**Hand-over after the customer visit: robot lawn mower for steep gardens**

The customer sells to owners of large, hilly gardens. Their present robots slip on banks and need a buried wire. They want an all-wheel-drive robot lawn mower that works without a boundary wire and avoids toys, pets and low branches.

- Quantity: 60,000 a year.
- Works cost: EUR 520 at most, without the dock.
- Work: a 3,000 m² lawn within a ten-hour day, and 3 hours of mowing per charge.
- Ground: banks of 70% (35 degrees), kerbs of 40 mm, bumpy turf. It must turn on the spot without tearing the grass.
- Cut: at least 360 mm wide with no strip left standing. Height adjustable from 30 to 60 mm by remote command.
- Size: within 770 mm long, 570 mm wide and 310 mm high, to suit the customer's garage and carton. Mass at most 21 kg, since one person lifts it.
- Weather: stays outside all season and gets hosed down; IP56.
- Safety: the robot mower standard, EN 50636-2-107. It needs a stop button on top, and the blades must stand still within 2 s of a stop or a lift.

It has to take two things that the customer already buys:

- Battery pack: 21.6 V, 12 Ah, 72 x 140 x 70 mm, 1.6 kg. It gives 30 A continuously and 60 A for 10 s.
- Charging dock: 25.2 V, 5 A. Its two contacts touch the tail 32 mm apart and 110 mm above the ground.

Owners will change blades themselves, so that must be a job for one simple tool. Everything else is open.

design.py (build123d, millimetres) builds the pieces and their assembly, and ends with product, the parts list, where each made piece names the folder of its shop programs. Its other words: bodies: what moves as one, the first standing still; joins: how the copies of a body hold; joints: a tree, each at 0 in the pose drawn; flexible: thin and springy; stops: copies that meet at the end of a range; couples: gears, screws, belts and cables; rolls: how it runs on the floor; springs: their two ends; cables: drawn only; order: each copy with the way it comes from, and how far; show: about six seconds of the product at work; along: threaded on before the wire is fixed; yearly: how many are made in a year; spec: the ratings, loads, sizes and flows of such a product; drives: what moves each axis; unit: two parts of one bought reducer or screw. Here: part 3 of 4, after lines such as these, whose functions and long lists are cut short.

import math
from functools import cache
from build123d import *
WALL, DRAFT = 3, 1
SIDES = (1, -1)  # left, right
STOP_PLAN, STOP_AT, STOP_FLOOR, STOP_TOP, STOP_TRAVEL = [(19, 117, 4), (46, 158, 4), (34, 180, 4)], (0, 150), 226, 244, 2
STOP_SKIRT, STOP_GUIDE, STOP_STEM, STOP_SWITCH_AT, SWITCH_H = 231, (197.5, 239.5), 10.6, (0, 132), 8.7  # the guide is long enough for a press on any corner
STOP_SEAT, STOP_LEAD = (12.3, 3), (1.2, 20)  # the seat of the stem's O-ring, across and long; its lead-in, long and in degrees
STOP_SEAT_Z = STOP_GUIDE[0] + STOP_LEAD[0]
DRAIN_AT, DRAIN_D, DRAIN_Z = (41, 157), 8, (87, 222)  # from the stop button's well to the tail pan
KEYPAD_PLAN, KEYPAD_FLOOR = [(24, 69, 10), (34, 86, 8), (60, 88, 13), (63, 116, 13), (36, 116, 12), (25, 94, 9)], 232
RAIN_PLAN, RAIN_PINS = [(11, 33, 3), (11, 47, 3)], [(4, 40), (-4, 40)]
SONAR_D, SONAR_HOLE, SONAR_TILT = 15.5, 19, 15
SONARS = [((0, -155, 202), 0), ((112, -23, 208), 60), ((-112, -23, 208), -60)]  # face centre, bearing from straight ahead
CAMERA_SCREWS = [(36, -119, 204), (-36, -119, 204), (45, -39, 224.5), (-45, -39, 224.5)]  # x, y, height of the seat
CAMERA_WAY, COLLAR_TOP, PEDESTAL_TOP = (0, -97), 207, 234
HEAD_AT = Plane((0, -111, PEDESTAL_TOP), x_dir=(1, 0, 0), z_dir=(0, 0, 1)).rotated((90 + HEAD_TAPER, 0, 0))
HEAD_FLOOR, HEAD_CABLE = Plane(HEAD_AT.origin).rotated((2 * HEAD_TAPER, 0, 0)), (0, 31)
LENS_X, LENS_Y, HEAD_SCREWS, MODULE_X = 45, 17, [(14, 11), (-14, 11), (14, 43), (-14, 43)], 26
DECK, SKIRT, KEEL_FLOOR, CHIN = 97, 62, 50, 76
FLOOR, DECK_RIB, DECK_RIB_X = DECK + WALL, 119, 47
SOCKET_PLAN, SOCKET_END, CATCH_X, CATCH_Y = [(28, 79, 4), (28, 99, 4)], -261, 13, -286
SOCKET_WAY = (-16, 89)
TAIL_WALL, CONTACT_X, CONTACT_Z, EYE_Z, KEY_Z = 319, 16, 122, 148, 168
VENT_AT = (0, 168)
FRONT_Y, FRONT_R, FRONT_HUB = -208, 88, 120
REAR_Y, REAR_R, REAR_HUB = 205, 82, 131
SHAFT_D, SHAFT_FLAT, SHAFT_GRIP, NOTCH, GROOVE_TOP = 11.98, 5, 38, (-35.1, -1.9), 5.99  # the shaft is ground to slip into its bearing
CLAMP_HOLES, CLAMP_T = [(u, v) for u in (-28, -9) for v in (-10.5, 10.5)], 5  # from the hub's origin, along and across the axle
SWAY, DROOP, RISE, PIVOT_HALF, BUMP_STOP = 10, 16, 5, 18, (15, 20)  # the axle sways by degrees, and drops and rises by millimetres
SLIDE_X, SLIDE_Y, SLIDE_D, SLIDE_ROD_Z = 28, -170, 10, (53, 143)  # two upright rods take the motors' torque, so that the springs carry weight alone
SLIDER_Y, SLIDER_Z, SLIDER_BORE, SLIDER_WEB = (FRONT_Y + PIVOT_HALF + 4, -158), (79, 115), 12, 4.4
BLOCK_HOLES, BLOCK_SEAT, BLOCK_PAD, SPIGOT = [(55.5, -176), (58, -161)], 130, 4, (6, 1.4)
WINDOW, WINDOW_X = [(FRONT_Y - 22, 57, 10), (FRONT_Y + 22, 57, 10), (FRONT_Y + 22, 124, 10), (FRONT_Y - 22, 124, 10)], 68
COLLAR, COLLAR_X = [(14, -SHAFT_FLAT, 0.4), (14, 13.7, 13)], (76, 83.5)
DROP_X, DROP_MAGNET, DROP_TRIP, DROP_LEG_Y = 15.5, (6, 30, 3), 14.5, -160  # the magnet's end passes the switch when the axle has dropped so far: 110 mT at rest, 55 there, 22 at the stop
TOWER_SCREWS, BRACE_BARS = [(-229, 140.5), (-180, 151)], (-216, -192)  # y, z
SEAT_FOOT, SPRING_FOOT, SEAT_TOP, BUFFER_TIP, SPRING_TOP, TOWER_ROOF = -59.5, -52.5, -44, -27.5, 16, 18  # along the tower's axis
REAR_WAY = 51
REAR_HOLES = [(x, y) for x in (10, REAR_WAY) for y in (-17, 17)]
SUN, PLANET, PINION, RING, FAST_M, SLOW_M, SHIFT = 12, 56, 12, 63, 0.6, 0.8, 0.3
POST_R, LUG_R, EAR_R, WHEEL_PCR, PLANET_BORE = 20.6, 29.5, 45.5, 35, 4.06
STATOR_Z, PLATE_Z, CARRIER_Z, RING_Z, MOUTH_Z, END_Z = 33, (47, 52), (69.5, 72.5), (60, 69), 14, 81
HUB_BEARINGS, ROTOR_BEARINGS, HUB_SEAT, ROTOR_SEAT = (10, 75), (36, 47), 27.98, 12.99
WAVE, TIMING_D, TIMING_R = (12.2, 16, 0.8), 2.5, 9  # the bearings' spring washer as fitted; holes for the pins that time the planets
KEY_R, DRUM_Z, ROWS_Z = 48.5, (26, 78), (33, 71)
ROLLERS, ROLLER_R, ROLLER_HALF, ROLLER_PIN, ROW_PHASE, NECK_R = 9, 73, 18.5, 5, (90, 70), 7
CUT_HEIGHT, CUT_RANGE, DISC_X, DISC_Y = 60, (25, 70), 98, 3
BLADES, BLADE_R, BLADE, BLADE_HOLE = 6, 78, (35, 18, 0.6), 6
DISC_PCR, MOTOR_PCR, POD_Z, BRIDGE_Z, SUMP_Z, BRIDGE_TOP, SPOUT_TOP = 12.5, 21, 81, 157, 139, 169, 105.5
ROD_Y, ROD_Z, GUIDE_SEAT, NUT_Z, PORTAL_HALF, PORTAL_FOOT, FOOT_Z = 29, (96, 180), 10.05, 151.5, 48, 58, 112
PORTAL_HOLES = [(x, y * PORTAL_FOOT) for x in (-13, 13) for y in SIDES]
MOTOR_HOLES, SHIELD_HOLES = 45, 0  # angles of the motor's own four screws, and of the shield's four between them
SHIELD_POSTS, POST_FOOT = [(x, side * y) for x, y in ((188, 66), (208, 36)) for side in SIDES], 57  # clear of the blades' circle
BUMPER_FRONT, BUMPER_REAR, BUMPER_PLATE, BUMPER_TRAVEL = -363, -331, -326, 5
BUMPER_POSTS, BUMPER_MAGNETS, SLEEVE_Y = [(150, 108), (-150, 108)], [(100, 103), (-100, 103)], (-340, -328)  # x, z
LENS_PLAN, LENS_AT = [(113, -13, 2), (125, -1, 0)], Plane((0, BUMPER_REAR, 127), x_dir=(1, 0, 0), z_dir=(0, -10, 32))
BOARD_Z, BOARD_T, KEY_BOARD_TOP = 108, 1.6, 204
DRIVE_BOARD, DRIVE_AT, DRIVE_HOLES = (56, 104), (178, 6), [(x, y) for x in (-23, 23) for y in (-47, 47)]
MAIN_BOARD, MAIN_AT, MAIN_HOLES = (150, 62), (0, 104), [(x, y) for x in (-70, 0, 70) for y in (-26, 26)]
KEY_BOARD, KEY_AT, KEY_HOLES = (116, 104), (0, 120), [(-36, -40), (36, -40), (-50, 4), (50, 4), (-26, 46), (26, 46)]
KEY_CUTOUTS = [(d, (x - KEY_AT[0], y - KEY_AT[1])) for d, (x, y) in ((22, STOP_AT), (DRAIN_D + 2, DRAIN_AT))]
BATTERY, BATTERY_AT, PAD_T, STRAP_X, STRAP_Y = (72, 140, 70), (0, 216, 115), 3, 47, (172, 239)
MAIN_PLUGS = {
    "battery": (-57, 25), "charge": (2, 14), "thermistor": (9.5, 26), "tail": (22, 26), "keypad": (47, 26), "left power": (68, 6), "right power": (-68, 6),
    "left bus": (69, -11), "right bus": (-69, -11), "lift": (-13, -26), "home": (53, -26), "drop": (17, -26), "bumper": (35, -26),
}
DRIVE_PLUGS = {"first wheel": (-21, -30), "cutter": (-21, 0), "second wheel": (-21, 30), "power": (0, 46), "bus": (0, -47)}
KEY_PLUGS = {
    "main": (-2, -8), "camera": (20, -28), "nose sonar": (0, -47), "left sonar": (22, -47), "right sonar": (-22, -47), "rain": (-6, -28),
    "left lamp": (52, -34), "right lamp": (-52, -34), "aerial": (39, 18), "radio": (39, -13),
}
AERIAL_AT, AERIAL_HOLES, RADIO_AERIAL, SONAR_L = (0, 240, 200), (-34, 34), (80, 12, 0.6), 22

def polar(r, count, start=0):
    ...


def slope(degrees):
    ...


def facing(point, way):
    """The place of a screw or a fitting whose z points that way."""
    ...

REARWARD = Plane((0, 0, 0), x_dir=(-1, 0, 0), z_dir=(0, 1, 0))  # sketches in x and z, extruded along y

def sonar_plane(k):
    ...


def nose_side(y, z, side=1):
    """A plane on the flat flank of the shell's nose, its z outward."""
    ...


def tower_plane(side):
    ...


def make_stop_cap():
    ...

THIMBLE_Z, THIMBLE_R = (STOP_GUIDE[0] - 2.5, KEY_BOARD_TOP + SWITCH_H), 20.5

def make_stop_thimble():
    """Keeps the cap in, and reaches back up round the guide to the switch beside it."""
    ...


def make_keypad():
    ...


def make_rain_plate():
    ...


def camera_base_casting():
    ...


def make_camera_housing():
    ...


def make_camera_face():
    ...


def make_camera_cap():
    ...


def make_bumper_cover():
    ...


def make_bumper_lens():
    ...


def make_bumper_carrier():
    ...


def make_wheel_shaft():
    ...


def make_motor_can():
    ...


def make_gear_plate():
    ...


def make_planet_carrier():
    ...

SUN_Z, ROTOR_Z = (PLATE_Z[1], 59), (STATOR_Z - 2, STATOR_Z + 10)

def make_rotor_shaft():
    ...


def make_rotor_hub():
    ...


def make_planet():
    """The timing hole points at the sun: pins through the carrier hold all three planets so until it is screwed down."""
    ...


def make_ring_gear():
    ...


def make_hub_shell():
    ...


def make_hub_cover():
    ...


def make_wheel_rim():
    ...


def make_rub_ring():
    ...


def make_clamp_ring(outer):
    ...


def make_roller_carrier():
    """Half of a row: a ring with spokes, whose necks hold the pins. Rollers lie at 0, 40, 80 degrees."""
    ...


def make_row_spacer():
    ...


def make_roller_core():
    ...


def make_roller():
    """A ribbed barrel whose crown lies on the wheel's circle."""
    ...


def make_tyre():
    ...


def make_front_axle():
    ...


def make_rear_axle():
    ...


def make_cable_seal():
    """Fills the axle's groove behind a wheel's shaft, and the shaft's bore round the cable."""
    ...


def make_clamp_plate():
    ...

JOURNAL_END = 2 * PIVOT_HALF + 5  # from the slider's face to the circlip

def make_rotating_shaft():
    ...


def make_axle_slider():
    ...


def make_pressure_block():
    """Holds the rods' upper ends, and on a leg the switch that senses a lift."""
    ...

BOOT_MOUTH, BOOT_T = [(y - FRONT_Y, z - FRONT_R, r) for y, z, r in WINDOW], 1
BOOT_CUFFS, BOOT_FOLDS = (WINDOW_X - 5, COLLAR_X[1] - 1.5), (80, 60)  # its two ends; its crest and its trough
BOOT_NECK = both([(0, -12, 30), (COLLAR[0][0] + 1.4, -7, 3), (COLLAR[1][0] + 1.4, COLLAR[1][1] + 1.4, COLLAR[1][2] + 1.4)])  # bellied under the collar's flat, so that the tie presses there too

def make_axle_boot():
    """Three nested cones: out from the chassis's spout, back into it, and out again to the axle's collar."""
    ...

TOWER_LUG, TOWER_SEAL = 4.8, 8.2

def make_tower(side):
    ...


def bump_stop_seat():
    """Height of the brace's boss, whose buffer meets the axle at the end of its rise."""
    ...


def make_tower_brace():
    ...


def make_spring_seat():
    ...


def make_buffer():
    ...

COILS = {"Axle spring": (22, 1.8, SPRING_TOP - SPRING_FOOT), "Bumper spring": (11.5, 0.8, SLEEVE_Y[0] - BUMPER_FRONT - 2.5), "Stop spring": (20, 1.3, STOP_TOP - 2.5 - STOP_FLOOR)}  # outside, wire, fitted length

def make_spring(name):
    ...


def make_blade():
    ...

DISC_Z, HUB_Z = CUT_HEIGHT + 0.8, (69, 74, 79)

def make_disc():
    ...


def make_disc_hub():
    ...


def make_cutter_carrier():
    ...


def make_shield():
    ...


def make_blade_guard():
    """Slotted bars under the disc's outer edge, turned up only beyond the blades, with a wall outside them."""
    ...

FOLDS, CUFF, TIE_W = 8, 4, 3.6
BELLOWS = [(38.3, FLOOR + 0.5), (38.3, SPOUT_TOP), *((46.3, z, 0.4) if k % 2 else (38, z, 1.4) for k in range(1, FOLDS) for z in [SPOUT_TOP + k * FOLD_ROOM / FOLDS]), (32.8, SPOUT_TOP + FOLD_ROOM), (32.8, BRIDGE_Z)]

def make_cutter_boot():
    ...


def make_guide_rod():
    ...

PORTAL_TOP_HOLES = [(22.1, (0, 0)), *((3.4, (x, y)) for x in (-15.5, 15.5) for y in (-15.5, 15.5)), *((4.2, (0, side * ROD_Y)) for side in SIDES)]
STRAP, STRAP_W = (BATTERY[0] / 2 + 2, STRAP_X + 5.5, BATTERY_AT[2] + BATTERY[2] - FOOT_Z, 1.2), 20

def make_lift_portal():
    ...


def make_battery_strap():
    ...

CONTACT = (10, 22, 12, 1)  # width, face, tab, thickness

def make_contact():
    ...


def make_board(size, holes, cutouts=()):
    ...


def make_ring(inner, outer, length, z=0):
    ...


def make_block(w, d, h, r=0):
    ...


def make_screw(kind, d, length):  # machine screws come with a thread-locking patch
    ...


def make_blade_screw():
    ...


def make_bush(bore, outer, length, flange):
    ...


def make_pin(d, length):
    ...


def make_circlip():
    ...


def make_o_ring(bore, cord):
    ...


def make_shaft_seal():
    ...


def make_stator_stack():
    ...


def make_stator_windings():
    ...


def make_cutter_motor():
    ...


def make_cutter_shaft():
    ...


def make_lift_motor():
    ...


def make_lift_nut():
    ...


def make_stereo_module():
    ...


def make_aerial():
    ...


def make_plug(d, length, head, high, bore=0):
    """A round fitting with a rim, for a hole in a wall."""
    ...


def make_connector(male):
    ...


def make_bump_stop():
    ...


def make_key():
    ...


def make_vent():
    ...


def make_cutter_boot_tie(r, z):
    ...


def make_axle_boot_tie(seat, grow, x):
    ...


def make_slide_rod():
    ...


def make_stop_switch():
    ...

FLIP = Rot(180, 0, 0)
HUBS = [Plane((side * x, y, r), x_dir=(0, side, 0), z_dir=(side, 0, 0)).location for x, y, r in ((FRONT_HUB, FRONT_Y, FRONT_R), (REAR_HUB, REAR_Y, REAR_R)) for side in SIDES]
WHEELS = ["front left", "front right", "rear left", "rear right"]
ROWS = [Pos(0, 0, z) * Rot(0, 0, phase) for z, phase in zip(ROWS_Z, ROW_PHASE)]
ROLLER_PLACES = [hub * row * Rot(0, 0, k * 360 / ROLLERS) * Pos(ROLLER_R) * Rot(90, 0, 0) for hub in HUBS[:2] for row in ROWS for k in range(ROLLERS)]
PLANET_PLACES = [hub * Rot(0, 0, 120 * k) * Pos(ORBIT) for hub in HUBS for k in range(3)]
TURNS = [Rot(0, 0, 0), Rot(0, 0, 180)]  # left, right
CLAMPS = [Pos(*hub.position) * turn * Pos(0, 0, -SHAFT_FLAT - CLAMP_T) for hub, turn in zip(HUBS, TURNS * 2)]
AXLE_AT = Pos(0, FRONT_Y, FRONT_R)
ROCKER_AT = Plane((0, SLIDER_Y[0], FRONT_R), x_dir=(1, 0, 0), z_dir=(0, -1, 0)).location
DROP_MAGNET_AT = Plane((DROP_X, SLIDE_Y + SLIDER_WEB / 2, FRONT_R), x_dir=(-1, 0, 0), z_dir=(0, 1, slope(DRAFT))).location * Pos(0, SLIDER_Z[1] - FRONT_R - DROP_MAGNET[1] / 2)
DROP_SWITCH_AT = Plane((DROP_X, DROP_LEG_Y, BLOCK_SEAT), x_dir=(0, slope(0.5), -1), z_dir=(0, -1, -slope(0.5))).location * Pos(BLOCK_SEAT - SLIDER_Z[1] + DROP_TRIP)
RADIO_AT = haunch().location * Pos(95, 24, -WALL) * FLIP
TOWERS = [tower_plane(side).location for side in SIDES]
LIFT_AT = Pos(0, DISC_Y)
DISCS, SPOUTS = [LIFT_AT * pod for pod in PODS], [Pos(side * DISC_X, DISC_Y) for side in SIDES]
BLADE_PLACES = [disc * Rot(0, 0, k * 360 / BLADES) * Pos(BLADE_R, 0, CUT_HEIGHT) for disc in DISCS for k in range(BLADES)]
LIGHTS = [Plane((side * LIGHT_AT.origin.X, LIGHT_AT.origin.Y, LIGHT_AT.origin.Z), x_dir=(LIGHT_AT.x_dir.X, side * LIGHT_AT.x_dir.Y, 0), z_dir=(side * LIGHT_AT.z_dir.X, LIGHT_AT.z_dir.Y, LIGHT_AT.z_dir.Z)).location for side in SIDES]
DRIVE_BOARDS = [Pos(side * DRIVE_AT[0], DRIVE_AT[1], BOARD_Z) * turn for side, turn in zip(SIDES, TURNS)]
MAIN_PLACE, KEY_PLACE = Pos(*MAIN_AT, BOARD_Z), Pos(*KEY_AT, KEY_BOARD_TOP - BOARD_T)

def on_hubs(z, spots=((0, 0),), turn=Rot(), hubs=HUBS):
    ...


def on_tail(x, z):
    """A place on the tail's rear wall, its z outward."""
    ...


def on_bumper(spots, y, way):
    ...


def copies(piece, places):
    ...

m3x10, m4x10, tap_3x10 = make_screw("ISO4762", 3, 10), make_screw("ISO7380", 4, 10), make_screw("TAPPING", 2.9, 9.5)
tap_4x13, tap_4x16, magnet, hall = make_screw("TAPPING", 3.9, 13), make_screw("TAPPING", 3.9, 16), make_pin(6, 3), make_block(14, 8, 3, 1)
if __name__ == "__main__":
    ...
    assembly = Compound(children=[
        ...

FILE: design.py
        *copies(make_pin(SONAR_D, SONAR_L), [sonar_plane(k).offset(1 - SONAR_L).location for k in range(len(SONARS))]),  # Sonar
        Pos() * make_stop_cap(),  # Stop cap-1

        Pos(*STOP_AT, STOP_FLOOR) * make_spring("Stop spring"),  # Stop spring-1
        Pos(*STOP_AT, STOP_SEAT_Z + STOP_SEAT[1] / 2) * make_o_ring(9.5, 1.5),  # Stop O-ring-1
        Pos(*STOP_AT) * make_stop_thimble(),  # Stop thimble-1
        Pos(*STOP_AT, THIMBLE_Z[0]) * FLIP * make_screw("TAPPING", 4.8, 16),  # Stop screw-1
        Pos(*STOP_SWITCH_AT, KEY_BOARD_TOP) * make_stop_switch(),  # Stop switch-1
        Pos(*STOP_SWITCH_AT, KEY_BOARD_TOP + 1.2) * make_pin(6, SWITCH_H - 1.2),  # Stop switch plunger-1
        Pos(*DRAIN_AT, DRAIN_Z[0]) * make_ring(5, DRAIN_D, DRAIN_Z[1] - DRAIN_Z[0]),  # Drain tube-1
        Pos(*DRAIN_AT, FLOOR) * make_plug(12.4, 5, 16, 1.5, DRAIN_D - 0.3),  # Drain grommet-1
        Pos() * make_keypad(),  # Keypad-1
        KEY_PLACE * make_board((*KEY_BOARD, 6), KEY_HOLES, KEY_CUTOUTS),  # Keypad board-1
        *copies(tap_3x10, [KEY_PLACE * Pos(x, y) * FLIP for x, y in KEY_HOLES]),  # Keypad board screw
        Pos() * make_rain_plate(),  # Rain plate-1
        *copies(make_pin(3, 12), [Pos(x, y, KEYPAD_FLOOR - 6) for x, y in RAIN_PINS]),  # Rain pin
        Pos(*AERIAL_AT) * make_aerial(),  # Aerial-1
        *copies(tap_3x10, [Pos(*AERIAL_AT) * Pos(0, y, -BOARD_T) * FLIP for y in AERIAL_HOLES]),  # Aerial screw
        RADIO_AT * make_block(*RADIO_AERIAL, 1),  # Radio aerial-1
        Pos() * camera_base_casting(),  # Camera base-1
        HEAD_AT.location * make_camera_housing(),  # Camera housing-1
        HEAD_AT.location * make_stereo_module(),  # Stereo module-1
        HEAD_AT.location * make_camera_face(),  # Camera face-1
        Pos() * make_camera_cap(),  # Camera cap-1
        HEAD_FLOOR.location * Pos(*HEAD_CABLE, -WALL) * FLIP * make_plug(12.3, 7.5, 17, 1.5, 2.8),  # Camera grommet-1
        Pos(*CAMERA_WAY, COLLAR_TOP - 3.5) * FLIP * make_connector(False),  # Camera socket-1
        Pos(*CAMERA_WAY, COLLAR_TOP + 2.5) * make_connector(True),  # Camera plug-1
        *copies(make_screw("ISO4762", 3, 8), [HEAD_FLOOR.location * Pos(x, y, -WALL) * FLIP for x, y in HEAD_SCREWS] + [HEAD_AT.location * Pos(side * MODULE_X, LENS_Y, -16.4) for side in SIDES]),  # Camera head screw
        *copies(tap_4x16, [Pos(*at) for at in CAMERA_SCREWS]),  # Camera screw
        Pos() * make_bumper_carrier(),  # Bumper carrier-1
        REARWARD.location * Pos(*SOCKET_WAY, SOCKET_END + 3.5) * make_connector(False),  # Bumper socket-1
        REARWARD.location * Pos(*SOCKET_WAY, SOCKET_END - 2.5) * FLIP * make_connector(True),  # Bumper plug-1
        Pos() * make_bumper_cover(),  # Bumper cover-1
        LENS_AT.location * make_bumper_lens(),  # Bumper lens-1
        LENS_AT.location * Pos(0, -10, -4.1) * make_block(200, 4, 1.5),  # Bumper lamp-1
        *copies(make_spring("Bumper spring"), on_bumper(BUMPER_POSTS, SLEEVE_Y[0], -1)),  # Bumper spring
        *copies(make_ring(4.3, 12, 1), on_bumper(BUMPER_POSTS, SLEEVE_Y[1], 1)),  # Bumper washer
        *copies(tap_4x13, on_bumper(BUMPER_POSTS, SLEEVE_Y[1] + 1, 1)),  # Bumper screw
        *copies(magnet, [*on_bumper(BUMPER_MAGNETS, -341, 1), facing((0, DISC_Y - 39.88, 162), (0, 1, slope(DRAFT)))]),  # Magnet
        *copies(hall, [*on_bumper(BUMPER_MAGNETS, BUMPER_PLATE, -1), DROP_SWITCH_AT, facing((0, DISC_Y - PORTAL_HALF, 168), (0, 1, 0))]),  # Hall switch
        AXLE_AT * make_front_axle(),  # Front axle-1
        *copies(make_bush(12, 14, 12, 20), [facing((0, FRONT_Y + way * PIVOT_HALF, FRONT_R), (0, way, 0)) for way in SIDES]),  # Axle bush
        ROCKER_AT * make_rotating_shaft(),  # Rotating shaft-1
        ROCKER_AT * Pos(0, 0, JOURNAL_END + 0.15) * make_circlip(),  # Circlip-1
        Pos() * make_axle_slider(),  # Axle slider-1
        *copies(make_bush(SLIDE_D, SLIDER_BORE, 9, 18), [Pos(side * SLIDE_X, SLIDE_Y, z) * turn for side in SIDES for z, turn in zip(SLIDER_Z, (FLIP, Rot()))]),  # Slide bush
        DROP_MAGNET_AT * make_block(*DROP_MAGNET),  # Drop magnet-1
        *copies(make_slide_rod(), [Pos(side * SLIDE_X, SLIDE_Y, SLIDE_ROD_Z[0]) for side in SIDES]),  # Slide rod
        Pos() * make_pressure_block(),  # Pressure block-1
        *copies(tap_4x16, [Pos(side * x, y, BLOCK_SEAT + BLOCK_PAD) for side in SIDES for x, y in BLOCK_HOLES]),  # Block screw
        *copies(make_axle_boot(), [AXLE_AT * turn for turn in TURNS]),  # Axle boot
        *copies(make_axle_boot_tie(BOOT_MOUTH, 3.9, BOOT_CUFFS[0] + 1), [AXLE_AT * turn for turn in TURNS]),  # Axle boot tie
        *copies(make_axle_boot_tie(BOOT_NECK, 0, BOOT_CUFFS[1] - 4.2), [AXLE_AT * turn for turn in TURNS]),  # Axle neck tie
        TOWERS[0] * make_tower(1),  # Left tower-1
        TOWERS[1] * make_tower(-1),  # Right tower-1
        Pos() * make_tower_brace(),  # Tower brace-1
        *copies(make_screw("ISO10642", 4, 16), [nose_side(y, z, side).offset(TOWER_LUG).location for side in SIDES for y, z in TOWER_SCREWS]),  # Tower screw
        *copies(make_o_ring(4, 1.5), [nose_side(y, z, side).offset(-WALL - 0.6).location for side in SIDES for y, z in TOWER_SCREWS]),  # Tower O-ring
        Pos(0, FRONT_Y, bump_stop_seat()) * make_bump_stop(),  # Bump stop-1
        *copies(make_buffer(), TOWERS),  # Buffer
        *copies(make_spring("Axle spring"), [tower * Pos(0, 0, SPRING_FOOT) for tower in TOWERS]),  # Axle spring
        *copies(make_spring_seat(), [tower * Pos(0, 0, SEAT_FOOT) for tower in TOWERS]),  # Spring seat
        *copies(make_screw("ISO4762", 4, 8), [tower * Pos(0, 0, SEAT_FOOT + 3) for tower in TOWERS]),  # Seat screw
        Pos(0, REAR_Y, REAR_R) * make_rear_axle(),  # Rear axle-1
        *copies(make_screw("TAPPING", 4.8, 32), [Pos(side * x, REAR_Y + y, REAR_R - SHAFT_FLAT) * FLIP for side in SIDES for x, y in REAR_HOLES]),  # Rear axle screw
        *copies(make_plug(8.4, 5, 11, 1.5, 4.8), [Pos(side * REAR_WAY, REAR_Y, FLOOR) for side in SIDES]),  # Grommet
        *copies(make_clamp_plate(), CLAMPS),  # Clamp plate
        *copies(make_screw("ISO4762", 4, 12), [clamp * Pos(*at) * FLIP for clamp in CLAMPS for at in CLAMP_HOLES]),  # Clamp screw
        *copies(make_wheel_shaft(), HUBS),  # Wheel shaft
        *copies(make_cable_seal(), HUBS),  # Cable seal
        *copies(make_motor_can(), HUBS),  # Motor can
        *copies(make_stator_stack(), on_hubs(STATOR_Z)),  # Stator stack
        *copies(make_stator_windings(), on_hubs(STATOR_Z)),  # Stator windings
        *copies(make_ring(5, 46, 1.2), on_hubs(STATOR_Z - 5.2)),  # Hall board
        *copies(make_ring(26, 33.8, 12), on_hubs(ROTOR_Z[0])),  # Rotor magnets
        *copies(make_rotor_hub(), HUBS),  # Rotor hub
        *copies(make_rotor_shaft(), HUBS),  # Rotor shaft
        *copies(make_ring(6, 8.2, 5), [hub * Pos(0, 0, z) for hub in HUBS for z in ROTOR_BEARINGS]),  # Rotor bearing inner
        *copies(make_ring(8.6, 13, 5), [hub * Pos(0, 0, z) for hub in HUBS for z in ROTOR_BEARINGS]),  # Rotor bearing outer
        *copies(make_gear_plate(), HUBS),  # Gear plate
        *copies(make_screw("ISO4762", 3, 12), on_hubs(PLATE_Z[1], polar(LUG_R, 3, 60))),  # Gear plate screw
        *copies(make_pin(4, 26), [place * Pos(0, 0, CARRIER_Z[1] - 26) for place in PLANET_PLACES]),  # Planet pin
        *copies(make_planet(), PLANET_PLACES),  # Planet
        *copies(make_planet_carrier(), HUBS),  # Planet carrier
        *copies(make_screw("ISO4762", 3, 25), on_hubs(CARRIER_Z[1], polar(POST_R, 3, 60))),  # Planet carrier screw
        *copies(make_ring_gear(), HUBS),  # Ring gear
        *copies(m3x10, on_hubs(RING_Z[1] - 4, polar(WHEEL_PCR - 0.8, 3, 30), FLIP)),  # Ring gear screw
        *copies(make_hub_shell(), HUBS),  # Hub shell
        *copies(make_hub_cover(), HUBS),  # Hub cover
        *copies(m3x10, on_hubs(10, polar(EAR_R, 6, 30), FLIP)),  # Hub cover screw
        *copies(make_ring(12, 17.1, 8), [hub * Pos(0, 0, z) for hub in HUBS for z in HUB_BEARINGS]),  # Hub bearing inner
        *copies(make_ring(17.5, 28, 8), [hub * Pos(0, 0, z) for hub in HUBS for z in HUB_BEARINGS]),  # Hub bearing outer
        *copies(make_ring(*WAVE), on_hubs(HUB_BEARINGS[1] - WAVE[2])),  # Wave washer
        *copies(make_shaft_seal(), on_hubs(2)),  # Shaft seal
        *copies(make_o_ring(76.2, 2), on_hubs(16.7)),  # Hub O-ring
        *copies(make_wheel_rim(), HUBS),  # Wheel rim
        *copies(make_rub_ring(), HUBS),  # Rub ring
        *copies(m4x10, on_hubs(END_Z + 3, polar(WHEEL_PCR, 6))),  # Wheel screw
        *copies(make_screw("TAPPING", 4.8, 45), on_hubs(DRUM_Z[0] - 3.5, polar(KEY_R, 6), FLIP)),  # Rim screw
        *copies(make_clamp_ring(57), HUBS[:2]),  # Clamp ring
        *copies(make_roller_carrier(), [hub * row * turn for hub in HUBS[:2] for row in ROWS for turn in (FLIP, Rot())]),  # Roller carrier
        *copies(make_row_spacer(), on_hubs(ROWS_Z[0] + NECK_R, hubs=HUBS[:2])),  # Row spacer
        *copies(make_pin(ROLLER_PIN, 50), [place * Pos(0, 0, -25) for place in ROLLER_PLACES]),  # Roller pin
        *copies(make_roller_core(), ROLLER_PLACES),  # Roller core
        *copies(make_roller(), ROLLER_PLACES),  # Roller
        *copies(make_tyre(), HUBS[2:]),  # Tyre
        *copies(make_clamp_ring(68), HUBS[2:]),  # Tyre flange
        LIFT_AT * make_cutter_carrier(),  # Cutter carrier-1
        *copies(make_bush(8, 10, 9.5, 15), [LIFT_AT * Pos(0, side * ROD_Y, z) * turn for side in SIDES for z, turn in ((BRIDGE_TOP, Rot()), (SUMP_Z, FLIP))]),  # Guide bush
        *copies(make_guide_rod(), [LIFT_AT * Pos(0, side * ROD_Y, ROD_Z[0]) for side in SIDES]),  # Guide rod
        *copies(m4x10, [LIFT_AT * Pos(0, side * ROD_Y, ROD_Z[1] + 2) for side in SIDES]),  # Rod screw
        LIFT_AT * Pos(0, 0, FOOT_Z) * make_lift_portal(),  # Lift portal-1
        *copies(tap_4x13, [LIFT_AT * Pos(x, y, FOOT_Z + 2) for x, y in PORTAL_HOLES]),  # Portal screw
        LIFT_AT * Pos(0, 0, ROD_Z[1] + 2) * make_lift_motor(),  # Lift motor-1
        LIFT_AT * Pos(0, 0, ROD_Z[1] - 78) * make_pin(8, 89.5),  # Lead screw-1
        LIFT_AT * Pos(0, 0, NUT_Z) * make_lift_nut(),  # Lift nut-1
        *copies(make_screw("ISO4762", 3, 6), [LIFT_AT * Pos(*at, ROD_Z[1]) * FLIP for d, at in PORTAL_TOP_HOLES[1:5]]),  # Lift motor screw
        *copies(tap_3x10, [LIFT_AT * Pos(x, 0, NUT_Z + 3.5) for x in (-8, 8)]),  # Nut screw
        *copies(make_cutter_boot(), SPOUTS),  # Cutter boot
        *copies(make_cutter_boot_tie(BELLOWS[0][0], BELLOWS[0][1] + 0.2), SPOUTS),  # Cutter boot tie
        *copies(make_cutter_boot_tie(BELLOWS[-1][0], BRIDGE_Z - TIE_W), SPOUTS),  # Pod tie
        *copies(make_cutter_motor(), [disc * Pos(0, 0, POD_Z + WALL) for disc in DISCS]),  # Cutter motor
        *copies(make_o_ring(50, 1.5), [disc * Pos(0, 0, POD_Z + WALL - 0.57) for disc in DISCS]),  # Cutter O-ring
        *copies(make_cutter_shaft(), DISCS),  # Cutter shaft
        *copies(make_screw("ISO7380", 4, 8), [disc * Pos(*at, POD_Z) * FLIP for disc in DISCS for at in polar(MOTOR_PCR, 4, MOTOR_HOLES)]),  # Cutter motor screw
        *copies(make_screw("ISO7380", 4, 12), [disc * Pos(*at, POD_Z - WALL) * FLIP for disc in DISCS for at in polar(MOTOR_PCR, 4, SHIELD_HOLES)]),  # Shield screw
        LIFT_AT * make_shield(),  # Shield-1
        *copies(make_blade_guard(), [LIFT_AT * turn for turn in TURNS]),  # Blade guard
        *copies(tap_4x16, [LIFT_AT * turn * Pos(*at, POST_FOOT - WALL) * FLIP for turn in TURNS for at in SHIELD_POSTS]),  # Blade guard screw
        *copies(make_disc_hub(), DISCS),  # Disc hub
        *copies(make_ring(4.3, 12, 1), [disc * Pos(0, 0, HUB_Z[0] - 1) for disc in DISCS]),  # Hub washer
        *copies(m4x10, [disc * Pos(0, 0, HUB_Z[0] - 1) * FLIP for disc in DISCS]),  # Disc hub screw
        *copies(make_disc(), DISCS),  # Disc
        *copies(make_screw("ISO7380", 4, 8), [disc * Pos(*at, HUB_Z[0] - 3) * FLIP for disc in DISCS for at in polar(DISC_PCR, 3, 30)]),  # Disc screw
        *copies(make_ring(4, 5, 6, -6), [place * Pos(0, 0, DISC_Z - CUT_HEIGHT) * FLIP for place in BLADE_PLACES]),  # Blade insert
        *copies(make_blade(), BLADE_PLACES),  # Blade
        *copies(make_blade_screw(), [place * Pos(0, 0, DISC_Z - CUT_HEIGHT) * FLIP for place in BLADE_PLACES]),  # Blade screw
        Pos(*BATTERY_AT) * Pos(0, 0, -PAD_T) * make_block(*BATTERY[:2], PAD_T, 4),  # Battery pad-1
        Pos(*BATTERY_AT) * make_block(*BATTERY, 6),  # Battery-1
        *copies(make_battery_strap(), [Pos(0, y, FOOT_Z) for y in STRAP_Y]),  # Battery strap
        *copies(tap_4x13, [Pos(side * STRAP_X, y, FOOT_Z + STRAP[3]) for side in SIDES for y in STRAP_Y]),  # Strap screw
        MAIN_PLACE * make_board((*MAIN_BOARD, 3), MAIN_HOLES),  # Main board-1
        *copies(make_board((*DRIVE_BOARD, 3), DRIVE_HOLES), DRIVE_BOARDS),  # Drive board
        *copies(tap_3x10, [board * Pos(x, y, BOARD_T) for board, holes in zip([MAIN_PLACE, *DRIVE_BOARDS], (MAIN_HOLES, DRIVE_HOLES, DRIVE_HOLES)) for x, y in holes]),  # Board screw
        *copies(make_contact(), [on_tail(side * CONTACT_X, CONTACT_Z + 0.5) * Pos(0, 0, CONTACT[3]) * FLIP for side in SIDES]),  # Charging contact
        on_tail(0, EYE_Z) * make_plug(11.9, 10, 16, 2),  # Docking eye-1
        on_tail(0, KEY_Z) * make_plug(11.9, 13, 16, 2, 4),  # Key socket-1
        on_tail(0, KEY_Z) * Pos(0, 0, 2) * make_key(),  # Key-1
        Pos(*VENT_AT, DECK) * FLIP * make_vent(),  # Vent-1
    ])


# ---------------------------------------------------------------- product


def nos(name, count=1, batch=0):
    """Names of copies: the first count of them, or a later batch of as many."""
    return [f"{name}-{batch * count + k + 1}" for k in range(count)]


def of(counts, batch=0):
    return [copy for name, count in counts.items() for copy in nos(name, count, batch)]


def paired(first, second, how, count=1, each=1):
    """Joins of count copies, each so many of them to one copy of the second piece."""
    return [[f"{first}-{k + 1}", f"{second}-{k // each + 1}", how] for k in range(count)]


def made(material, finish, *names):
    return {name: {"folder": name.lower().replace(" ", "_"), "material": material, "finish": finish} for name in names}


def standard(size, *names, **more):
    return {name: {"bought": size, **more} for name in names}


def unit(name, material, finish, grams, *threads):
    return {"bought": name, "material": material, "finish": finish, "grams": grams, **({"threads": list(threads)} if threads else {})}


def thread(d, pitch, z0, z1, at=(0, 0), male=False):
    return {"male": male, "d": d, "pitch": pitch, "from": [*at, z0], "to": [*at, z1]}


def hinge(name, on, place, **more):
    """A hinge about a place's z; the body that it moves has the joint's name."""
    return {"name": name, "type": "hinge", "on": on, "moves": name, "at": list(place.position), "axis": list(Plane(place).z_dir), **more}


def slide(name, at, axis, travel, **more):
    return {"name": name, "type": "slide", "on": "frame", "moves": name, "at": list(at), "axis": list(axis), "range": list(travel), **more}


def spot(place, *at):
    return list((place * Pos(*at)).position)


def put(names, way=None, travel=30):
    names = [names] if isinstance(names, str) else names
    return {"put": names} if way is None else {"put": names, "from": list(way), "travel": travel}


def tied(names):
    return {"put": names, "in_place": "tied"}


def group(name, *steps):
    return {"group": name, "steps": list(steps)}


def cable(d, *points, finish="black rubber"):
    """Points lie on the frame, unless a body's name stands before x, y, z."""
    spots = [Vector(p[-3:]) for p in points]
    ways = [(b - a).normalized() for a, b in zip(spots, spots[1:])]
    ways = [(a + b).normalized() for a, b in zip(ways[:1] + ways, ways + ways[-1:])]
    return {"d": d, "finish": finish, "through": [[p[0] if len(p) > 3 else "frame", list(p[-3:]), list(way)] for p, way in zip(points, ways)]}


def leads(count, step, *points, plug=()):
    """Supply, ground and signal wires of a lamp or a Hall switch, side by side at that step, and at the pins' pitch in a plug."""
    shifted = lambda spots, by, k: [(*p[:-3], *(Vector(p[-3:]) + Vector(by) * (k - (count - 1) / 2))) for p in spots]
    return [cable(1, *shifted(points, step, k), *shifted(plug, (2, 0, 0), k), finish=f"{colour} rubber") for k, colour in enumerate(("red", "black", "white")[:count])]


def into(board, at, high, lead=8):
    """The last two points of a cable that comes square into a board's socket."""
    return [spot(board, *at, high + math.copysign(lead, high)), spot(board, *at, high)]


def main_plug(name, high=10):
    return into(MAIN_PLACE, MAIN_PLUGS[name], high)


def key_plug(name, high=-6):
    return into(KEY_PLACE, KEY_PLUGS[name], high, 4)


def drive_plug(k, name):
    return into(DRIVE_BOARDS[k], DRIVE_PLUGS[name], 11)


def side_cables(k):
    s, side = SIDES[k], ("left", "right")[k]
    front, rear = ("first wheel", "second wheel")[::s]
    sonar, stator = sonar_plane(k + 1).location, STATOR_Z - 5
    by_power, by_bus = ([(s * 128, 74, z), (s * 160, 64, 134)] if near else [(s * 128, 62, z), (s * 182, 24, 142), (s * 184, -22, 142)] for near, z in ((s > 0, 130), (s < 0, 138)))
    return [
        cable(5, *(("front axle", s * x, FRONT_Y, FRONT_R) for x in (FRONT_HUB + stator, 89, 77, 56)), ("front axle", s * 36, -206, 78), (s * 37, -191, 69), (s * 45, -173, 71), (s * 46, -154, 94), (s * 54, -120, 112), (s * 82, -90, 116), (s * 122, -66, 128), (s * 152, -40, 138), *drive_plug(k, front)),
        cable(5, *((s * x, REAR_Y, REAR_R) for x in (REAR_HUB + stator, 100, 88, 66)), (s * REAR_WAY, REAR_Y, DECK - 3), (s * REAR_WAY, REAR_Y, FLOOR + 6), (s * 52, 186, 128), (s * 56, 150, 146), (s * 90, 108, 146), (s * 144, 56, 142), *drive_plug(k, rear)),
        cable(6, ("lift", *spot(DISCS[k], 0, 0, POD_Z + WALL + 62)), ("lift", s * DISC_X, DISC_Y, 162), ("lift", s * 118, DISC_Y, 178), (s * 146, 5, 180), (s * 160, 6, 160), *drive_plug(k, "cutter")),
        cable(5, *main_plug(f"{side} power")[::-1], (s * 84, 104, 136), *by_power, *drive_plug(k, "power")),
        cable(4, *main_plug(f"{side} bus", 8)[::-1], (s * 84, 86, 128), *by_bus, *drive_plug(k, "bus"), finish="grey rubber"),
        cable(2.5, spot(sonar, 0, 0, 1 - SONAR_L), spot(sonar, 0, -1, -6 - SONAR_L), (s * 68, 18, 196), (s * 32, 58, 188), *key_plug(f"{side} sonar")),
        *leads(2, (0, 1.1, 0), spot(LIGHTS[k], 0, 3, -WALL - 2.5), spot(LIGHTS[k], 0, 3, -14), (s * 160, 104, 180), (s * 80, 88, 186), plug=key_plug(f"{side} lamp")),
        cable(1.4, (s * 4, RAIN_PINS[0][1], KEYPAD_FLOOR - 6), (s * 4, 42, 216), (s * 2 - 9, 58, 194), (s * 2 - 10, 78, 186), *key_plug("rain")),
        cable(2, (s * CONTACT_X, 309, CONTACT_Z), (s * 14, 303, 130), (s * 10, 294, 160), (s * 3 - 14, 284, 190), (s * 2 - 26, 210, 191), (s * 2 - 22, 146, 191), (s * 2 - 6, 126, 160), *main_plug("charge"), finish=("red rubber", "black rubber")[k]),
        *leads(3, (0, 0, 1), (s * 93, BUMPER_PLATE - 1.5, 103), (s * 50, -329, 96), (s * 14, -327, 90), (12, -310, 89), (16, -284, 89), spot(REARWARD.location, *SOCKET_WAY, SOCKET_END - 9.5)),
    ]


def hub_steps(k):
    out = Plane(HUBS[k]).z_dir
    one = lambda name: f"{name}-{k + 1}"
    bearing = lambda name, n: [f"{name} bearing {ring}-{2 * k + n}" for ring in ("inner", "outer")]
    return [
        group(f"rotor {k}", put(one("Rotor hub")), put(one("Rotor magnets"), -out, 14)),
        group(f"rotor shaft {k}", put(one("Rotor shaft")), put(bearing("Rotor", 2), -out, 24)),  # pressed by its inner ring, up to the sun
        group(  # the shaft's bearing goes in by its outer ring; the other by both rings at once, with the anvil under the plate and the sun's end
            f"gear plate {k}", put(one("Gear plate")), put(f"@rotor shaft {k}", out, 24), put(bearing("Rotor", 1), -out, 12), put(nos("Planet pin", 3, k), out, 10), put(f"@rotor {k}", -out, 16),
        ),
        group(f"hub cover {k}", put(one("Hub cover")), put(one("Shaft seal"), out, 20), put(bearing("Hub", 1), out, 12), put(one("Hub O-ring"), out, 6)),
        group(f"hub shell {k}", put(one("Hub shell")), put(bearing("Hub", 2), -out, 72), put(one("Ring gear"), -out, 58), put(nos("Ring gear screw", 3, k), -out, 64)),
        group(
            f"hub {k}", put(one("Motor can")), put(one("Wheel shaft"), -out, 10), put([one("Stator stack"), one("Stator windings"), one("Hall board")], out, 22), put(f"@gear plate {k}", out, 18),
            put(nos("Gear plate screw", 3, k), out, 14), put(nos("Planet", 3, k), out, 22), put(one("Planet carrier"), out, 22), put(nos("Planet carrier screw", 3, k), out, 27), put(one("Wave washer"), out, 12),
            put(f"@hub shell {k}", out, 72), put(f"@hub cover {k}", -out, 56), put(nos("Hub cover screw", 6, k), -out, 12), put(one("Cable seal"), -out, 9),  # a fitting sleeve takes the seal's lip over the notch
        ),
    ]


def wheel_steps(k):
    out = Plane(HUBS[k]).z_dir
    steps, rows = [], (2 * k + 1, 2 * k) if k < 2 else ()
    for row in rows:
        for n in range(ROLLERS * row, ROLLERS * (row + 1)):
            steps.append(group(f"roller {n}", put(f"Roller core-{n + 1}"), put(f"Roller-{n + 1}", Plane(ROLLER_PLACES[n]).z_dir, 40), put(f"Roller pin-{n + 1}", Plane(ROLLER_PLACES[n]).z_dir, 46)))
        steps.append(group(f"row {row}", put(f"Roller carrier-{2 * row + 1}"), *(put(f"@roller {n}", out, 24) for n in range(ROLLERS * row, ROLLERS * (row + 1))), put(f"Roller carrier-{2 * row + 2}", out, 24)))
    stack = [f"@row {rows[0]}", f"Row spacer-{k + 1}", f"@row {rows[1]}", f"Clamp ring-{k + 1}"] if rows else [f"Tyre-{k - 1}", f"Tyre flange-{k - 1}"]
    return [*steps, group(f"wheel {k}", put(f"Wheel rim-{k + 1}"), put(f"Rub ring-{k + 1}", out, 4), *(put(name, -out, 62) for name in stack), put(nos("Rim screw", 6, k), -out, 47))]


WHITE, DARK, BLACK, GREY = "#f2f2f0 plastic", "#2c2d30 plastic", "#1e1e20 plastic", "#8d9094 paint"
OUTDOORS = {"material": "stainless steel 304", "finish": "stainless steel"}
HUB_MOTOR, STEPPER = "frameless brushless motor set 50 x 8, 24 V 0.25 N m, with Hall board", "lead screw stepper motor 17 x 34, Tr8 x 2, 80 long"
CUTTER_MOTOR, STOP_SWITCH, KEY_SWITCH = "brushless motor 57 x 62, 21.6 V 90 W 2800 rpm, Hall sensors and winding thermistor, sealed", "sealed push switch 12 x 12, normally closed, opens after 0.7 of its 2.5 mm stroke, 24 V 1 A", "sealed key switch 12 mm, 24 V 1 A"

BUMPER_LINK, CAMERA_LINK = (f"sealed push-in panel connector pair 8 mm, {ways} ways, 30 V 2 A" for ways in (8, 5))
HUB_FIXED = {"Wheel shaft": 1, "Cable seal": 1, "Motor can": 1, "Stator stack": 1, "Stator windings": 1, "Hall board": 1, "Rotor bearing outer": 2, "Gear plate": 1, "Gear plate screw": 3, "Planet pin": 3, "Planet carrier": 1, "Planet carrier screw": 3, "Hub bearing inner": 2, "Wave washer": 1, "Clamp plate": 1, "Clamp screw": 4}
HUB_TURNING = {"Hub shell": 1, "Hub cover": 1, "Hub cover screw": 6, "Ring gear": 1, "Ring gear screw": 3, "Hub bearing outer": 2, "Shaft seal": 1, "Hub O-ring": 1, "Wheel rim": 1, "Rub ring": 1, "Wheel screw": 6, "Rim screw": 6}
TREADS = [{"Clamp ring": 1, "Roller carrier": 4, "Row spacer": 1}, {"Tyre": 1, "Tyre flange": 1}]
CARRIES_HUB, CUTTERS = ["front axle", "front axle", "frame", "frame"], ["left disc", "right disc"]
ACROSS, UP, DOWN, AHEAD, BACK = Rot(0, 90, 0), (0, 0, 1), (0, 0, -1), (0, -1, 0), (0, 1, 0)
LOWEST, HIGHEST = (cut - CUT_HEIGHT for cut in CUT_RANGE)
TOWER_WAY, HEAD_WAY = tower_plane(1).z_dir, HEAD_AT.z_dir

product = {
    "name": "All-wheel-drive robot mower",
    "yearly": 60000,
    "pieces": {
        **made("ASA", WHITE, "Shell", "Bumper cover", "Camera cap", "Rub ring", "Rain plate"),
        **made("PC-ABS", DARK, "Chassis", "Tail pan"),
        **made("PP", "#e8501e plastic", "Left side guard", "Right side guard"),
        **made("PA6-GF30", BLACK, "Shield", "Blade guard"),
        **made("PC", "#d8241c plastic", "Left light lens", "Right light lens", "Stop cap"),
        **made("PC", BLACK, "Camera face", "Bumper lens"),
        **made("PA6-GF30", DARK, "Bumper carrier", "Wheel rim", "Clamp ring", "Tyre flange", "Roller carrier", "Row spacer", "Cutter carrier", "Disc", "Pressure block"),
        **made("acetal (POM)", BLACK, "Stop thimble", "Spring seat"),
        **made("PA6", BLACK, "Roller core"),
        **made("TPU", "black rubber", "Roller"),
        **made("rubber NR", "black rubber", "Tyre"),
        **made("rubber EPDM", "black rubber", "Sonar sleeve", "Axle boot", "Cutter boot", "Buffer", "Cable seal"),
        **made("TPE", "#dcdcdc rubber", "Keypad"),
        **made("foam", "black foam", "Gasket", "Battery pad"),
        **made("aluminium A380", GREY, "Left tower", "Right tower", "Camera base", "Camera housing", "Rear axle"),
        **made("aluminium A380", "#242528 paint", "Front axle", "Hub shell", "Hub cover"),
        **made("aluminium A380", "aluminium", "Tower brace", "Axle slider", "Motor can", "Gear plate", "Planet carrier"),
        **made("sintered steel", "steel", "Planet", "Ring gear", "Rotor hub"),
        **made("sintered stainless steel", "steel", "Disc hub"),
        **made("stainless steel 303", "stainless steel", "Wheel shaft", "Guide rod"),
        **made("alloy steel 42CrMo4", "steel", "Rotor shaft"),
        **made("stainless steel 304", "stainless steel", "Clamp plate"),
        **made("galvanised steel DX51D", "zinc steel", "Lift portal", "Battery strap"),
        **made("stainless steel 420", "stainless steel", "Blade", "Rotating shaft"),
        **made("brass C260", "nickel", "Charging contact"),
        **made("spring steel", "red paint", "Axle spring"),
        **made("stainless steel 304", "stainless steel", "Bumper spring", "Stop spring"),
        **made("FR4", "green", "Main board", "Drive board", "Keypad board"),
        **standard("TAPPING 2.9x9.5", "Keypad board screw", "Aerial screw", "Nut screw", "Board screw"),
        **standard("TAPPING 3.9x13", "Portal screw", "Strap screw"),
        **standard("TAPPING 3.9x13", "Pan screw", "Bumper screw", **OUTDOORS),
        **standard("TAPPING 3.9x16", "Shell screw", "Side guard screw", "Camera screw", "Block screw", "Blade guard screw", **OUTDOORS),
        **standard("TAPPING 4.8x16", "Stop screw", **OUTDOORS),
        **standard("TAPPING 4.8x32", "Rear axle screw", **OUTDOORS),
        **standard("TAPPING 4.8x45", "Rim screw", **OUTDOORS),
        **standard("ISO4762 M3x6", "Lift motor screw"),
        **standard("ISO4762 M3x8", "Camera head screw", **OUTDOORS),
        **standard("ISO4762 M3x10", "Ring gear screw", "Hub cover screw", **OUTDOORS),
        **standard("ISO4762 M3x12", "Gear plate screw"),
        **standard("ISO4762 M3x25", "Planet carrier screw"),
        **standard("ISO4762 M4x8", "Seat screw", **OUTDOORS),
        **standard("ISO4762 M4x12", "Clamp screw", **OUTDOORS),
        **standard("ISO7380 M4x8", "Cutter motor screw", "Disc screw", **OUTDOORS),
        **standard("ISO7380 M4x10", "Rod screw", "Disc hub screw", **OUTDOORS),
        **standard("ISO7380 M4x10", "Wheel screw", material=OUTDOORS["material"], finish="blackened steel"),
        **standard("ISO7380 M4x12", "Shield screw", **OUTDOORS),
        **standard("ISO10642 M4x16", "Tower screw", **OUTDOORS),
        **standard("ISO2338 4x26", "Planet pin"),
        "Roller pin": unit("centre-grooved pin 5 x 50, ISO 8742", "stainless steel 304", "stainless steel", 7.7),
        "Slide rod": unit("hardened and ground shaft 10 h6 x 90, ends chamfered", "stainless steel 420", "stainless steel", 54),
        **standard("BEARING 686-2RS", "Rotor bearing inner", "Rotor bearing outer"),
        **standard("BEARING 6001-2RS", "Hub bearing inner", "Hub bearing outer"),
        **standard("ORING 76x2", "Hub O-ring"),
        **standard("ORING 4x1.5", "Tower O-ring"),
        **standard("ORING 9.5x1.5", "Stop O-ring"),
        **standard("ORING 50x1.5", "Cutter O-ring"),
        **standard("MAGNET 6x3", "Magnet"),
        "Drop magnet": unit("bar magnet 30 x 6 x 3, magnetised through its thickness", "neodymium", "nickel", 4),
        **standard("INSERT M4x6", "Blade insert"),
        **{name: unit("large washer 4.3 x 12 x 1", "stainless steel 304", "stainless steel", 0.8) for name in ("Bumper washer", "Hub washer")},
        "Wave washer": unit("wave spring washer 12.2 x 16 x 0.2, 40 N at 0.8 high", "spring steel", "blackened spring steel", 0.15),
        "Screw seal": unit("bonded seal 4.1 x 7.2 x 1, with EPDM lip", "stainless steel 304", "stainless steel", 0.2),
        "Blade screw": unit("blade shoulder screw M4 x 7, shoulder 6 x 1, with locking patch", "stainless steel 304", "stainless steel", 1.7, thread(4, 0.7, 0, -7, male=True)),
        "Circlip": {**unit("shaft circlip DIN 471 12 x 1, groove 11.5 x 1.1", "spring steel", "blackened spring steel", 0.5), "flexible": True},
        "Axle bush": unit("flanged composite bush 12 x 14 x 12, flange 20", "mild steel strip with sintered bronze and PTFE lining", "tin-plated steel", 5),
        "Slide bush": unit("flanged composite bush 10 x 12 x 9, flange 18", "mild steel strip with sintered bronze and PTFE lining", "tin-plated steel", 3.5),
        "Guide bush": unit("flanged composite bush 8 x 10 x 9.5, flange 15", "mild steel strip with sintered bronze and PTFE lining", "tin-plated steel", 2.75),
        "Shaft seal": unit("rotary shaft seal 12 x 22 x 7, type A, nbr", "rubber", "black rubber", 4.1),
        "Grommet": unit("rubber cable sleeve for an 8 mm hole", "rubber", "black rubber", 0.4),
        "Camera grommet": unit("rubber cable sleeve for a 12 mm hole and a 3 mm cable", "rubber", "black rubber", 1.3),
        "Drain grommet": unit("rubber sleeve for a 12 mm hole and an 8 mm tube", "rubber", "black rubber", 0.7),
        "Drain tube": unit("polyurethane tube 8 x 5, 135 long", "TPU", "black rubber", 5),
        **{name: unit(CAMERA_LINK, "PBT", "black plastic", 2) for name in ("Camera socket", "Camera plug")},
        "Bumper socket": unit(BUMPER_LINK, "PBT", "black plastic", 2),
        "Bumper plug": unit(BUMPER_LINK, "PBT", "black plastic", 2),
        **{name: {**unit("cable tie 3.6 x 300, nylon, 180 N", "PA6", "black plastic", 1.2), "flexible": True} for name in ("Cutter boot tie", "Pod tie", "Axle boot tie")},
        "Axle neck tie": {**unit("cable tie 3.6 x 140, nylon, 180 N", "PA6", "black plastic", 0.5), "flexible": True},
        "Bump stop": unit("rubber buffer 15 x 20, stud M4 x 10", "rubber", "black rubber", 7, thread(4, 0.7, 0, 10, male=True)),
        "Vent": unit("membrane vent plug 12 mm", "PA6", "black plastic", 2),
        "Stator stack": unit(HUB_MOTOR, "laminated silicon steel", "steel", 39.6),
        "Stator windings": unit(HUB_MOTOR, "copper, potted", "copper", 43),
        "Hall board": unit(HUB_MOTOR, "glass-epoxy board", "green", 3.6),
        "Rotor magnets": unit(HUB_MOTOR, "steel ring with neodymium magnets", "nickel", 32.5),
        "Cutter motor": unit(CUTTER_MOTOR, "steel", "black paint", 620, *(thread(4, 0.7, 0, 8, at) for at in polar(MOTOR_PCR, 8))),
        "Cutter shaft": unit(CUTTER_MOTOR, "stainless steel 304", "steel", 13, thread(4, 0.7, HUB_Z[0], HUB_Z[0] + 11)),
        "Lift motor": unit(STEPPER, "laminated steel", "black paint", 214, *(thread(3, 0.5, 0, 4.5, at) for d, at in PORTAL_TOP_HOLES[1:5])),
        "Lead screw": unit(STEPPER, "stainless steel 304", "rolled steel", 30),
        "Lift nut": unit(STEPPER, "brass", "brass", 14),
        "Battery": unit("lithium-ion battery pack 21.6 V 12 Ah, 30 A and 60 A for 10 s, with protection board and thermistor", "cells in a plastic case", "dark blue plastic", 1600),
        "Stereo module": unit("stereo vision module, baseline 90, with lamp, thermal pad and its own processor, which sends obstacles and motion, 5 V 5 W", "glass", "#4a4e58 plastic", 60),
        "Sonar": unit("sealed ultrasonic ranging module 40 kHz, 15.5 x 22, with driver and receiver, 3.3 V trigger and echo", "aluminium", "#d8d8d8 paint", 9),
        "Aerial": unit("active GNSS patch aerial 40 x 40 on its ground plane", "ceramic", "beige plastic", 60),
        "Radio aerial": unit("self-adhesive film aerial 80 x 12, 868 MHz", "PET", "black plastic", 1),
        "Side lamp": unit("LED module 30 x 8, red, 5 V 0.3 W", "FR4", "white plastic", 1),
        "Bumper lamp": unit("LED strip 200 x 4, white, 5 V 1 W", "FR4", "white plastic", 2),
        "Hall switch": unit("potted Hall switch 14 x 8 x 3, 5 V, open drain, programmable from 5 to 80 mT", "PBT", "black plastic", 1),
        "Docking eye": unit("sealed infrared receiver 12 mm, 5 V", "PC", "black plastic", 3),
        "Rain pin": unit("contact pin 3 x 12", "stainless steel 304", "stainless steel", 0.7),
        "Stop switch": unit(STOP_SWITCH, "PBT", "black plastic", 2),
        "Stop switch plunger": unit(STOP_SWITCH, "silicone", "red rubber", 0.2),
        "Key socket": unit(KEY_SWITCH, "PBT", "black plastic", 4),
        "Key": unit(KEY_SWITCH, "PBT", "red plastic", 2),
    },
    "bodies": {
        "frame": ["Chassis-1"],
        "axle slider": of({"Axle slider": 1, "Slide bush": 4, "Rotating shaft": 1, "Circlip": 1, "Drop magnet": 1}),
        "front axle": ["Front axle-1", *of({"Axle bush": 2, "Spring seat": 2, "Seat screw": 2, "Axle neck tie": 2}), *of(HUB_FIXED, 0), *of(HUB_FIXED, 1)],
        **{f"{name} wheel": of(HUB_TURNING, k) + of(TREADS[k // 2], k % 2) for k, name in enumerate(WHEELS)},
        **{f"{name} rotor": of({"Rotor shaft": 1, "Rotor hub": 1, "Rotor magnets": 1, "Rotor bearing inner": 2}, k) for k, name in enumerate(WHEELS)},
        **{f"planet {k + 1}": nos("Planet", 1, k) for k in range(len(PLANET_PLACES))},
        **{f"roller {k + 1}": of({"Roller core": 1, "Roller": 1, "Roller pin": 1}, k) for k in range(len(ROLLER_PLACES))},
        "lift": [*of({"Cutter carrier": 1, "Guide bush": 4, "Lift nut": 1, "Nut screw": 2, "Cutter motor": 2, "Cutter O-ring": 2, "Cutter motor screw": 8, "Pod tie": 2, "Shield": 1, "Shield screw": 8, "Blade guard": 2, "Blade guard screw": 8}), "Magnet-3"],
        "lead screw": ["Lead screw-1"],
        **{name: of({"Cutter shaft": 1, "Disc hub": 1, "Hub washer": 1, "Disc hub screw": 1, "Disc": 1, "Disc screw": 3, "Blade insert": BLADES, "Blade screw": BLADES}, k) for k, name in enumerate(CUTTERS)},
        **{f"blade {k + 1}": nos("Blade", 1, k) for k in range(len(BLADE_PLACES))},
        "bumper": of({"Bumper cover": 1, "Bumper lens": 1, "Bumper lamp": 1, "Bumper washer": 2, "Bumper screw": 2, "Magnet": 2}),
        "stop button": ["Stop cap-1", "Stop thimble-1", "Stop screw-1", "Stop switch plunger-1"],  # the switch's own spring keeps its plunger against the thimble
    },
    "joins": [
        *([name, "Shell-1", "glue"] for name in ("Left light lens-1", "Right light lens-1", "Rain plate-1", "Radio aerial-1", "Camera socket-1")),
        ["Side lamp-1", "Left light lens-1", "glue"], ["Side lamp-2", "Right light lens-1", "glue"],
        *paired("Sonar sleeve", "Shell", "press", 3, 3), *paired("Sonar", "Sonar sleeve", "press", 3), *paired("Keypad", "Shell", "glue"),
        *paired("Rain pin", "Rain plate", "glue", 2, 2), *paired("Stop switch", "Keypad board", "solder"),
        *paired("Camera face", "Camera housing", "glue"), *paired("Camera cap", "Camera housing", "glue"),
        *paired("Bumper carrier", "Chassis", "snap"), *paired("Bumper lens", "Bumper cover", "glue"), *paired("Bumper lamp", "Bumper lens", "glue"),
        *paired("Magnet", "Bumper cover", "glue", 2, 2), ["Magnet-3", "Cutter carrier-1", "glue"], *paired("Drop magnet", "Axle slider", "glue"),
        *paired("Hall switch", "Bumper carrier", "glue", 2, 2), ["Hall switch-3", "Pressure block-1", "glue"], ["Hall switch-4", "Lift portal-1", "glue"],
        *paired("Axle bush", "Front axle", "press", 2, 2), *paired("Rotating shaft", "Axle slider", "press"), *paired("Slide bush", "Axle slider", "press", 4, 4),
        *paired("Axle boot", "Chassis", "press", 2, 2), *paired("Cutter boot", "Chassis", "press", 2, 2),
        *paired("Axle boot tie", "Axle boot", "clamp", 2), *paired("Cutter boot tie", "Cutter boot", "clamp", 2),  # the ties on the boots' other ends ride with the axle and the lift
        *paired("Grommet", "Chassis", "press", 2, 2), *paired("Camera grommet", "Camera housing", "press"), *paired("Drain grommet", "Chassis", "press"), *paired("Drain tube", "Shell", "press"),
        *paired("Bumper socket", "Chassis", "glue"), *paired("Bumper plug", "Bumper carrier", "glue"), *paired("Stereo module", "Camera face", "glue"),
        ["Buffer-1", "Left tower-1", "press"], ["Buffer-2", "Right tower-1", "press"],
        *paired("Wheel shaft", "Motor can", "press", 4), *paired("Cable seal", "Wheel shaft", "press", 4), *paired("Stator stack", "Motor can", "glue", 4), *paired("Planet pin", "Gear plate", "press", 12, 3),
        *paired("Rotor magnets", "Rotor hub", "glue", 4), *paired("Rotor hub", "Rotor shaft", "press", 4),
        *paired("Rotor bearing inner", "Rotor shaft", "press", 8, 2), *paired("Rotor bearing outer", "Gear plate", "press", 8, 2),
        *([f"Hub bearing outer-{2 * k + n}", f"{seat}-{k + 1}", "press"] for k in range(4) for n, seat in ((1, "Hub cover"), (2, "Hub shell"))),  # the inner rings stand still and slip on, against the wave washer
        *paired("Shaft seal", "Hub cover", "press", 4), *paired("Rub ring", "Wheel rim", "glue", 4), *paired("Roller", "Roller core", "overmould", len(ROLLER_PLACES)),
        *paired("Roller pin", "Roller core", "press", len(ROLLER_PLACES)), *paired("Guide bush", "Cutter carrier", "glue", 4, 4),
        *paired("Blade insert", "Disc", "press", 2 * BLADES, BLADES),  # knurled, and melted in with a hot tip
        *paired("Battery pad", "Battery", "glue"), *paired("Charging contact", "Chassis", "glue", 2, 2),
        *paired("Docking eye", "Chassis", "glue"), *paired("Key socket", "Chassis", "glue"), *paired("Vent", "Chassis", "snap"),
    ],
    "joints": [
        slide("axle slider", (0, SLIDE_Y, sum(SLIDER_Z) / 2), UP, (-DROOP, RISE), lifted=True),  # in use it is uneven ground that moves the axle, both up and down and side to side
        hinge("front axle", "axle slider", AXLE_AT * Rot(-90, 0, 0), range=[-SWAY, SWAY], lifted=True),
        *(hinge(f"{name} {part}", on, Pos(spot(hub, 0, 0, 46)) * ACROSS) for part in ("wheel", "rotor") for name, on, hub in zip(WHEELS, CARRIES_HUB, HUBS)),
        *(hinge(f"planet {k + 1}", CARRIES_HUB[k // 3], Pos(spot(place, 0, 0, 60)) * ACROSS) for k, place in enumerate(PLANET_PLACES)),
        *(hinge(f"roller {k + 1}", f"{WHEELS[k // (2 * ROLLERS)]} wheel", place) for k, place in enumerate(ROLLER_PLACES)),
        slide("lift", (0, DISC_Y, NUT_Z), UP, (LOWEST, HIGHEST)),
        hinge("lead screw", "frame", LIFT_AT * Pos(0, 0, ROD_Z[1] + 6)),
        *(hinge(name, "lift", disc * Pos(0, 0, POD_Z + 12)) for name, disc in zip(CUTTERS, DISCS)),
        *(hinge(f"blade {k + 1}", CUTTERS[k // BLADES], place) for k, place in enumerate(BLADE_PLACES)),
        slide("bumper", (0, BUMPER_REAR, BUMPER_POSTS[0][1]), BACK, (0, BUMPER_TRAVEL)),
        slide("stop button", (*STOP_AT, STOP_FLOOR), DOWN, (0, STOP_TRAVEL)),
    ],
    "stops": [
        {"joint": joint, "at": at, "between": between} for joint, at, *between in (
            ("axle slider", RISE, "Front axle-1", "Bump stop-1"), ("axle slider", -DROOP, "Slide bush-1", "Chassis-1"),
            ("front axle", -SWAY, "Spring seat-1", "Buffer-1"), ("front axle", SWAY, "Spring seat-2", "Buffer-2"),
            ("lift", LOWEST, "Guide bush-2", "Chassis-1"), ("lift", HIGHEST, "Guide bush-1", "Lift portal-1"),
            ("bumper", 0, "Bumper washer-1", "Bumper carrier-1"), ("bumper", BUMPER_TRAVEL, "Bumper cover-1", "Bumper carrier-1"),
            ("stop button", 0, "Stop thimble-1", "Shell-1"), ("stop button", STOP_TRAVEL, "Stop cap-1", "Shell-1"),
        )
    ],
    "couples": [
        *({"follows": f"planet {k + 1}", "drive": f"{WHEELS[k // 3]} wheel", "ratio": RING / PINION, "between": [f"Planet-{k + 1}", f"Ring gear-{k // 3 + 1}"]} for k in range(len(PLANET_PLACES))),
        *({"follows": f"{name} rotor", "drive": f"planet {3 * k + 1}", "ratio": -PLANET / SUN, "between": [f"Rotor shaft-{k + 1}", f"Planet-{3 * k + 1}"]} for k, name in enumerate(WHEELS)),
        {"follows": "lead screw", "drive": "lift", "ratio": -360 / 2, "between": ["Lead screw-1", "Lift nut-1"], "unit": True},
    ],
    "drives": [
        *({"joint": f"{name} wheel", "by": [f"Stator stack-{k + 1}", f"Rotor magnets-{k + 1}"], "rated": 5, "peak": 12, "speed": 420} for k, name in enumerate(WHEELS)),
        *({"joint": name, "by": [f"Cutter motor-{k + 1}", f"Cutter shaft-{k + 1}"], "rated": 0.3, "peak": 0.6, "speed": 2800 * 6} for k, name in enumerate(CUTTERS)),
        {"joint": "lift", "by": ["Lift motor-1", "Lead screw-1"], "rated": 100, "peak": 120, "speed": 4},
    ],
    "rolls": {"along": list(AHEAD), "wheels": [[f"{name} wheel", *(nos("Roller", 2 * ROLLERS, k) if k < 2 else [f"Tyre-{k - 1}"])] for k, name in enumerate(WHEELS)]},
    "springs": [
        *({"copy": f"Axle spring-{k + 1}", "from": ["front axle", spot(tower, 0, 0, SPRING_FOOT)], "to": ["frame", spot(tower, 0, 0, SPRING_TOP)]} for k, tower in enumerate(TOWERS)),
        *({"copy": f"Bumper spring-{k + 1}", "from": ["frame", [x, SLEEVE_Y[0], z]], "to": ["bumper", [x, SLEEVE_Y[0] - COILS["Bumper spring"][2], z]]} for k, (x, z) in enumerate(BUMPER_POSTS)),
        *({"copy": f"Cutter boot-{k + 1}", "from": ["frame", spot(spout, 0, 0, FLOOR + 0.5)], "to": ["lift", spot(spout, 0, 0, BRIDGE_Z)]} for k, spout in enumerate(SPOUTS)),  # bellows that fold and stretch, not springs
        *({"copy": f"Axle boot-{k + 1}", "from": ["frame", [side * (WINDOW_X - 4), FRONT_Y, WINDOW[2][1] + 1.5]], "to": ["front axle", spot(AXLE_AT, side * (COLLAR_X[1] - 2), 0, COLLAR[1][1] - 1.5)]} for k, side in enumerate(SIDES)),  # boots with nested folds, not springs
        {"copy": "Stop spring-1", "from": ["frame", [*STOP_AT, STOP_FLOOR]], "to": ["stop button", [*STOP_AT, STOP_FLOOR + COILS["Stop spring"][2]]]},
    ],
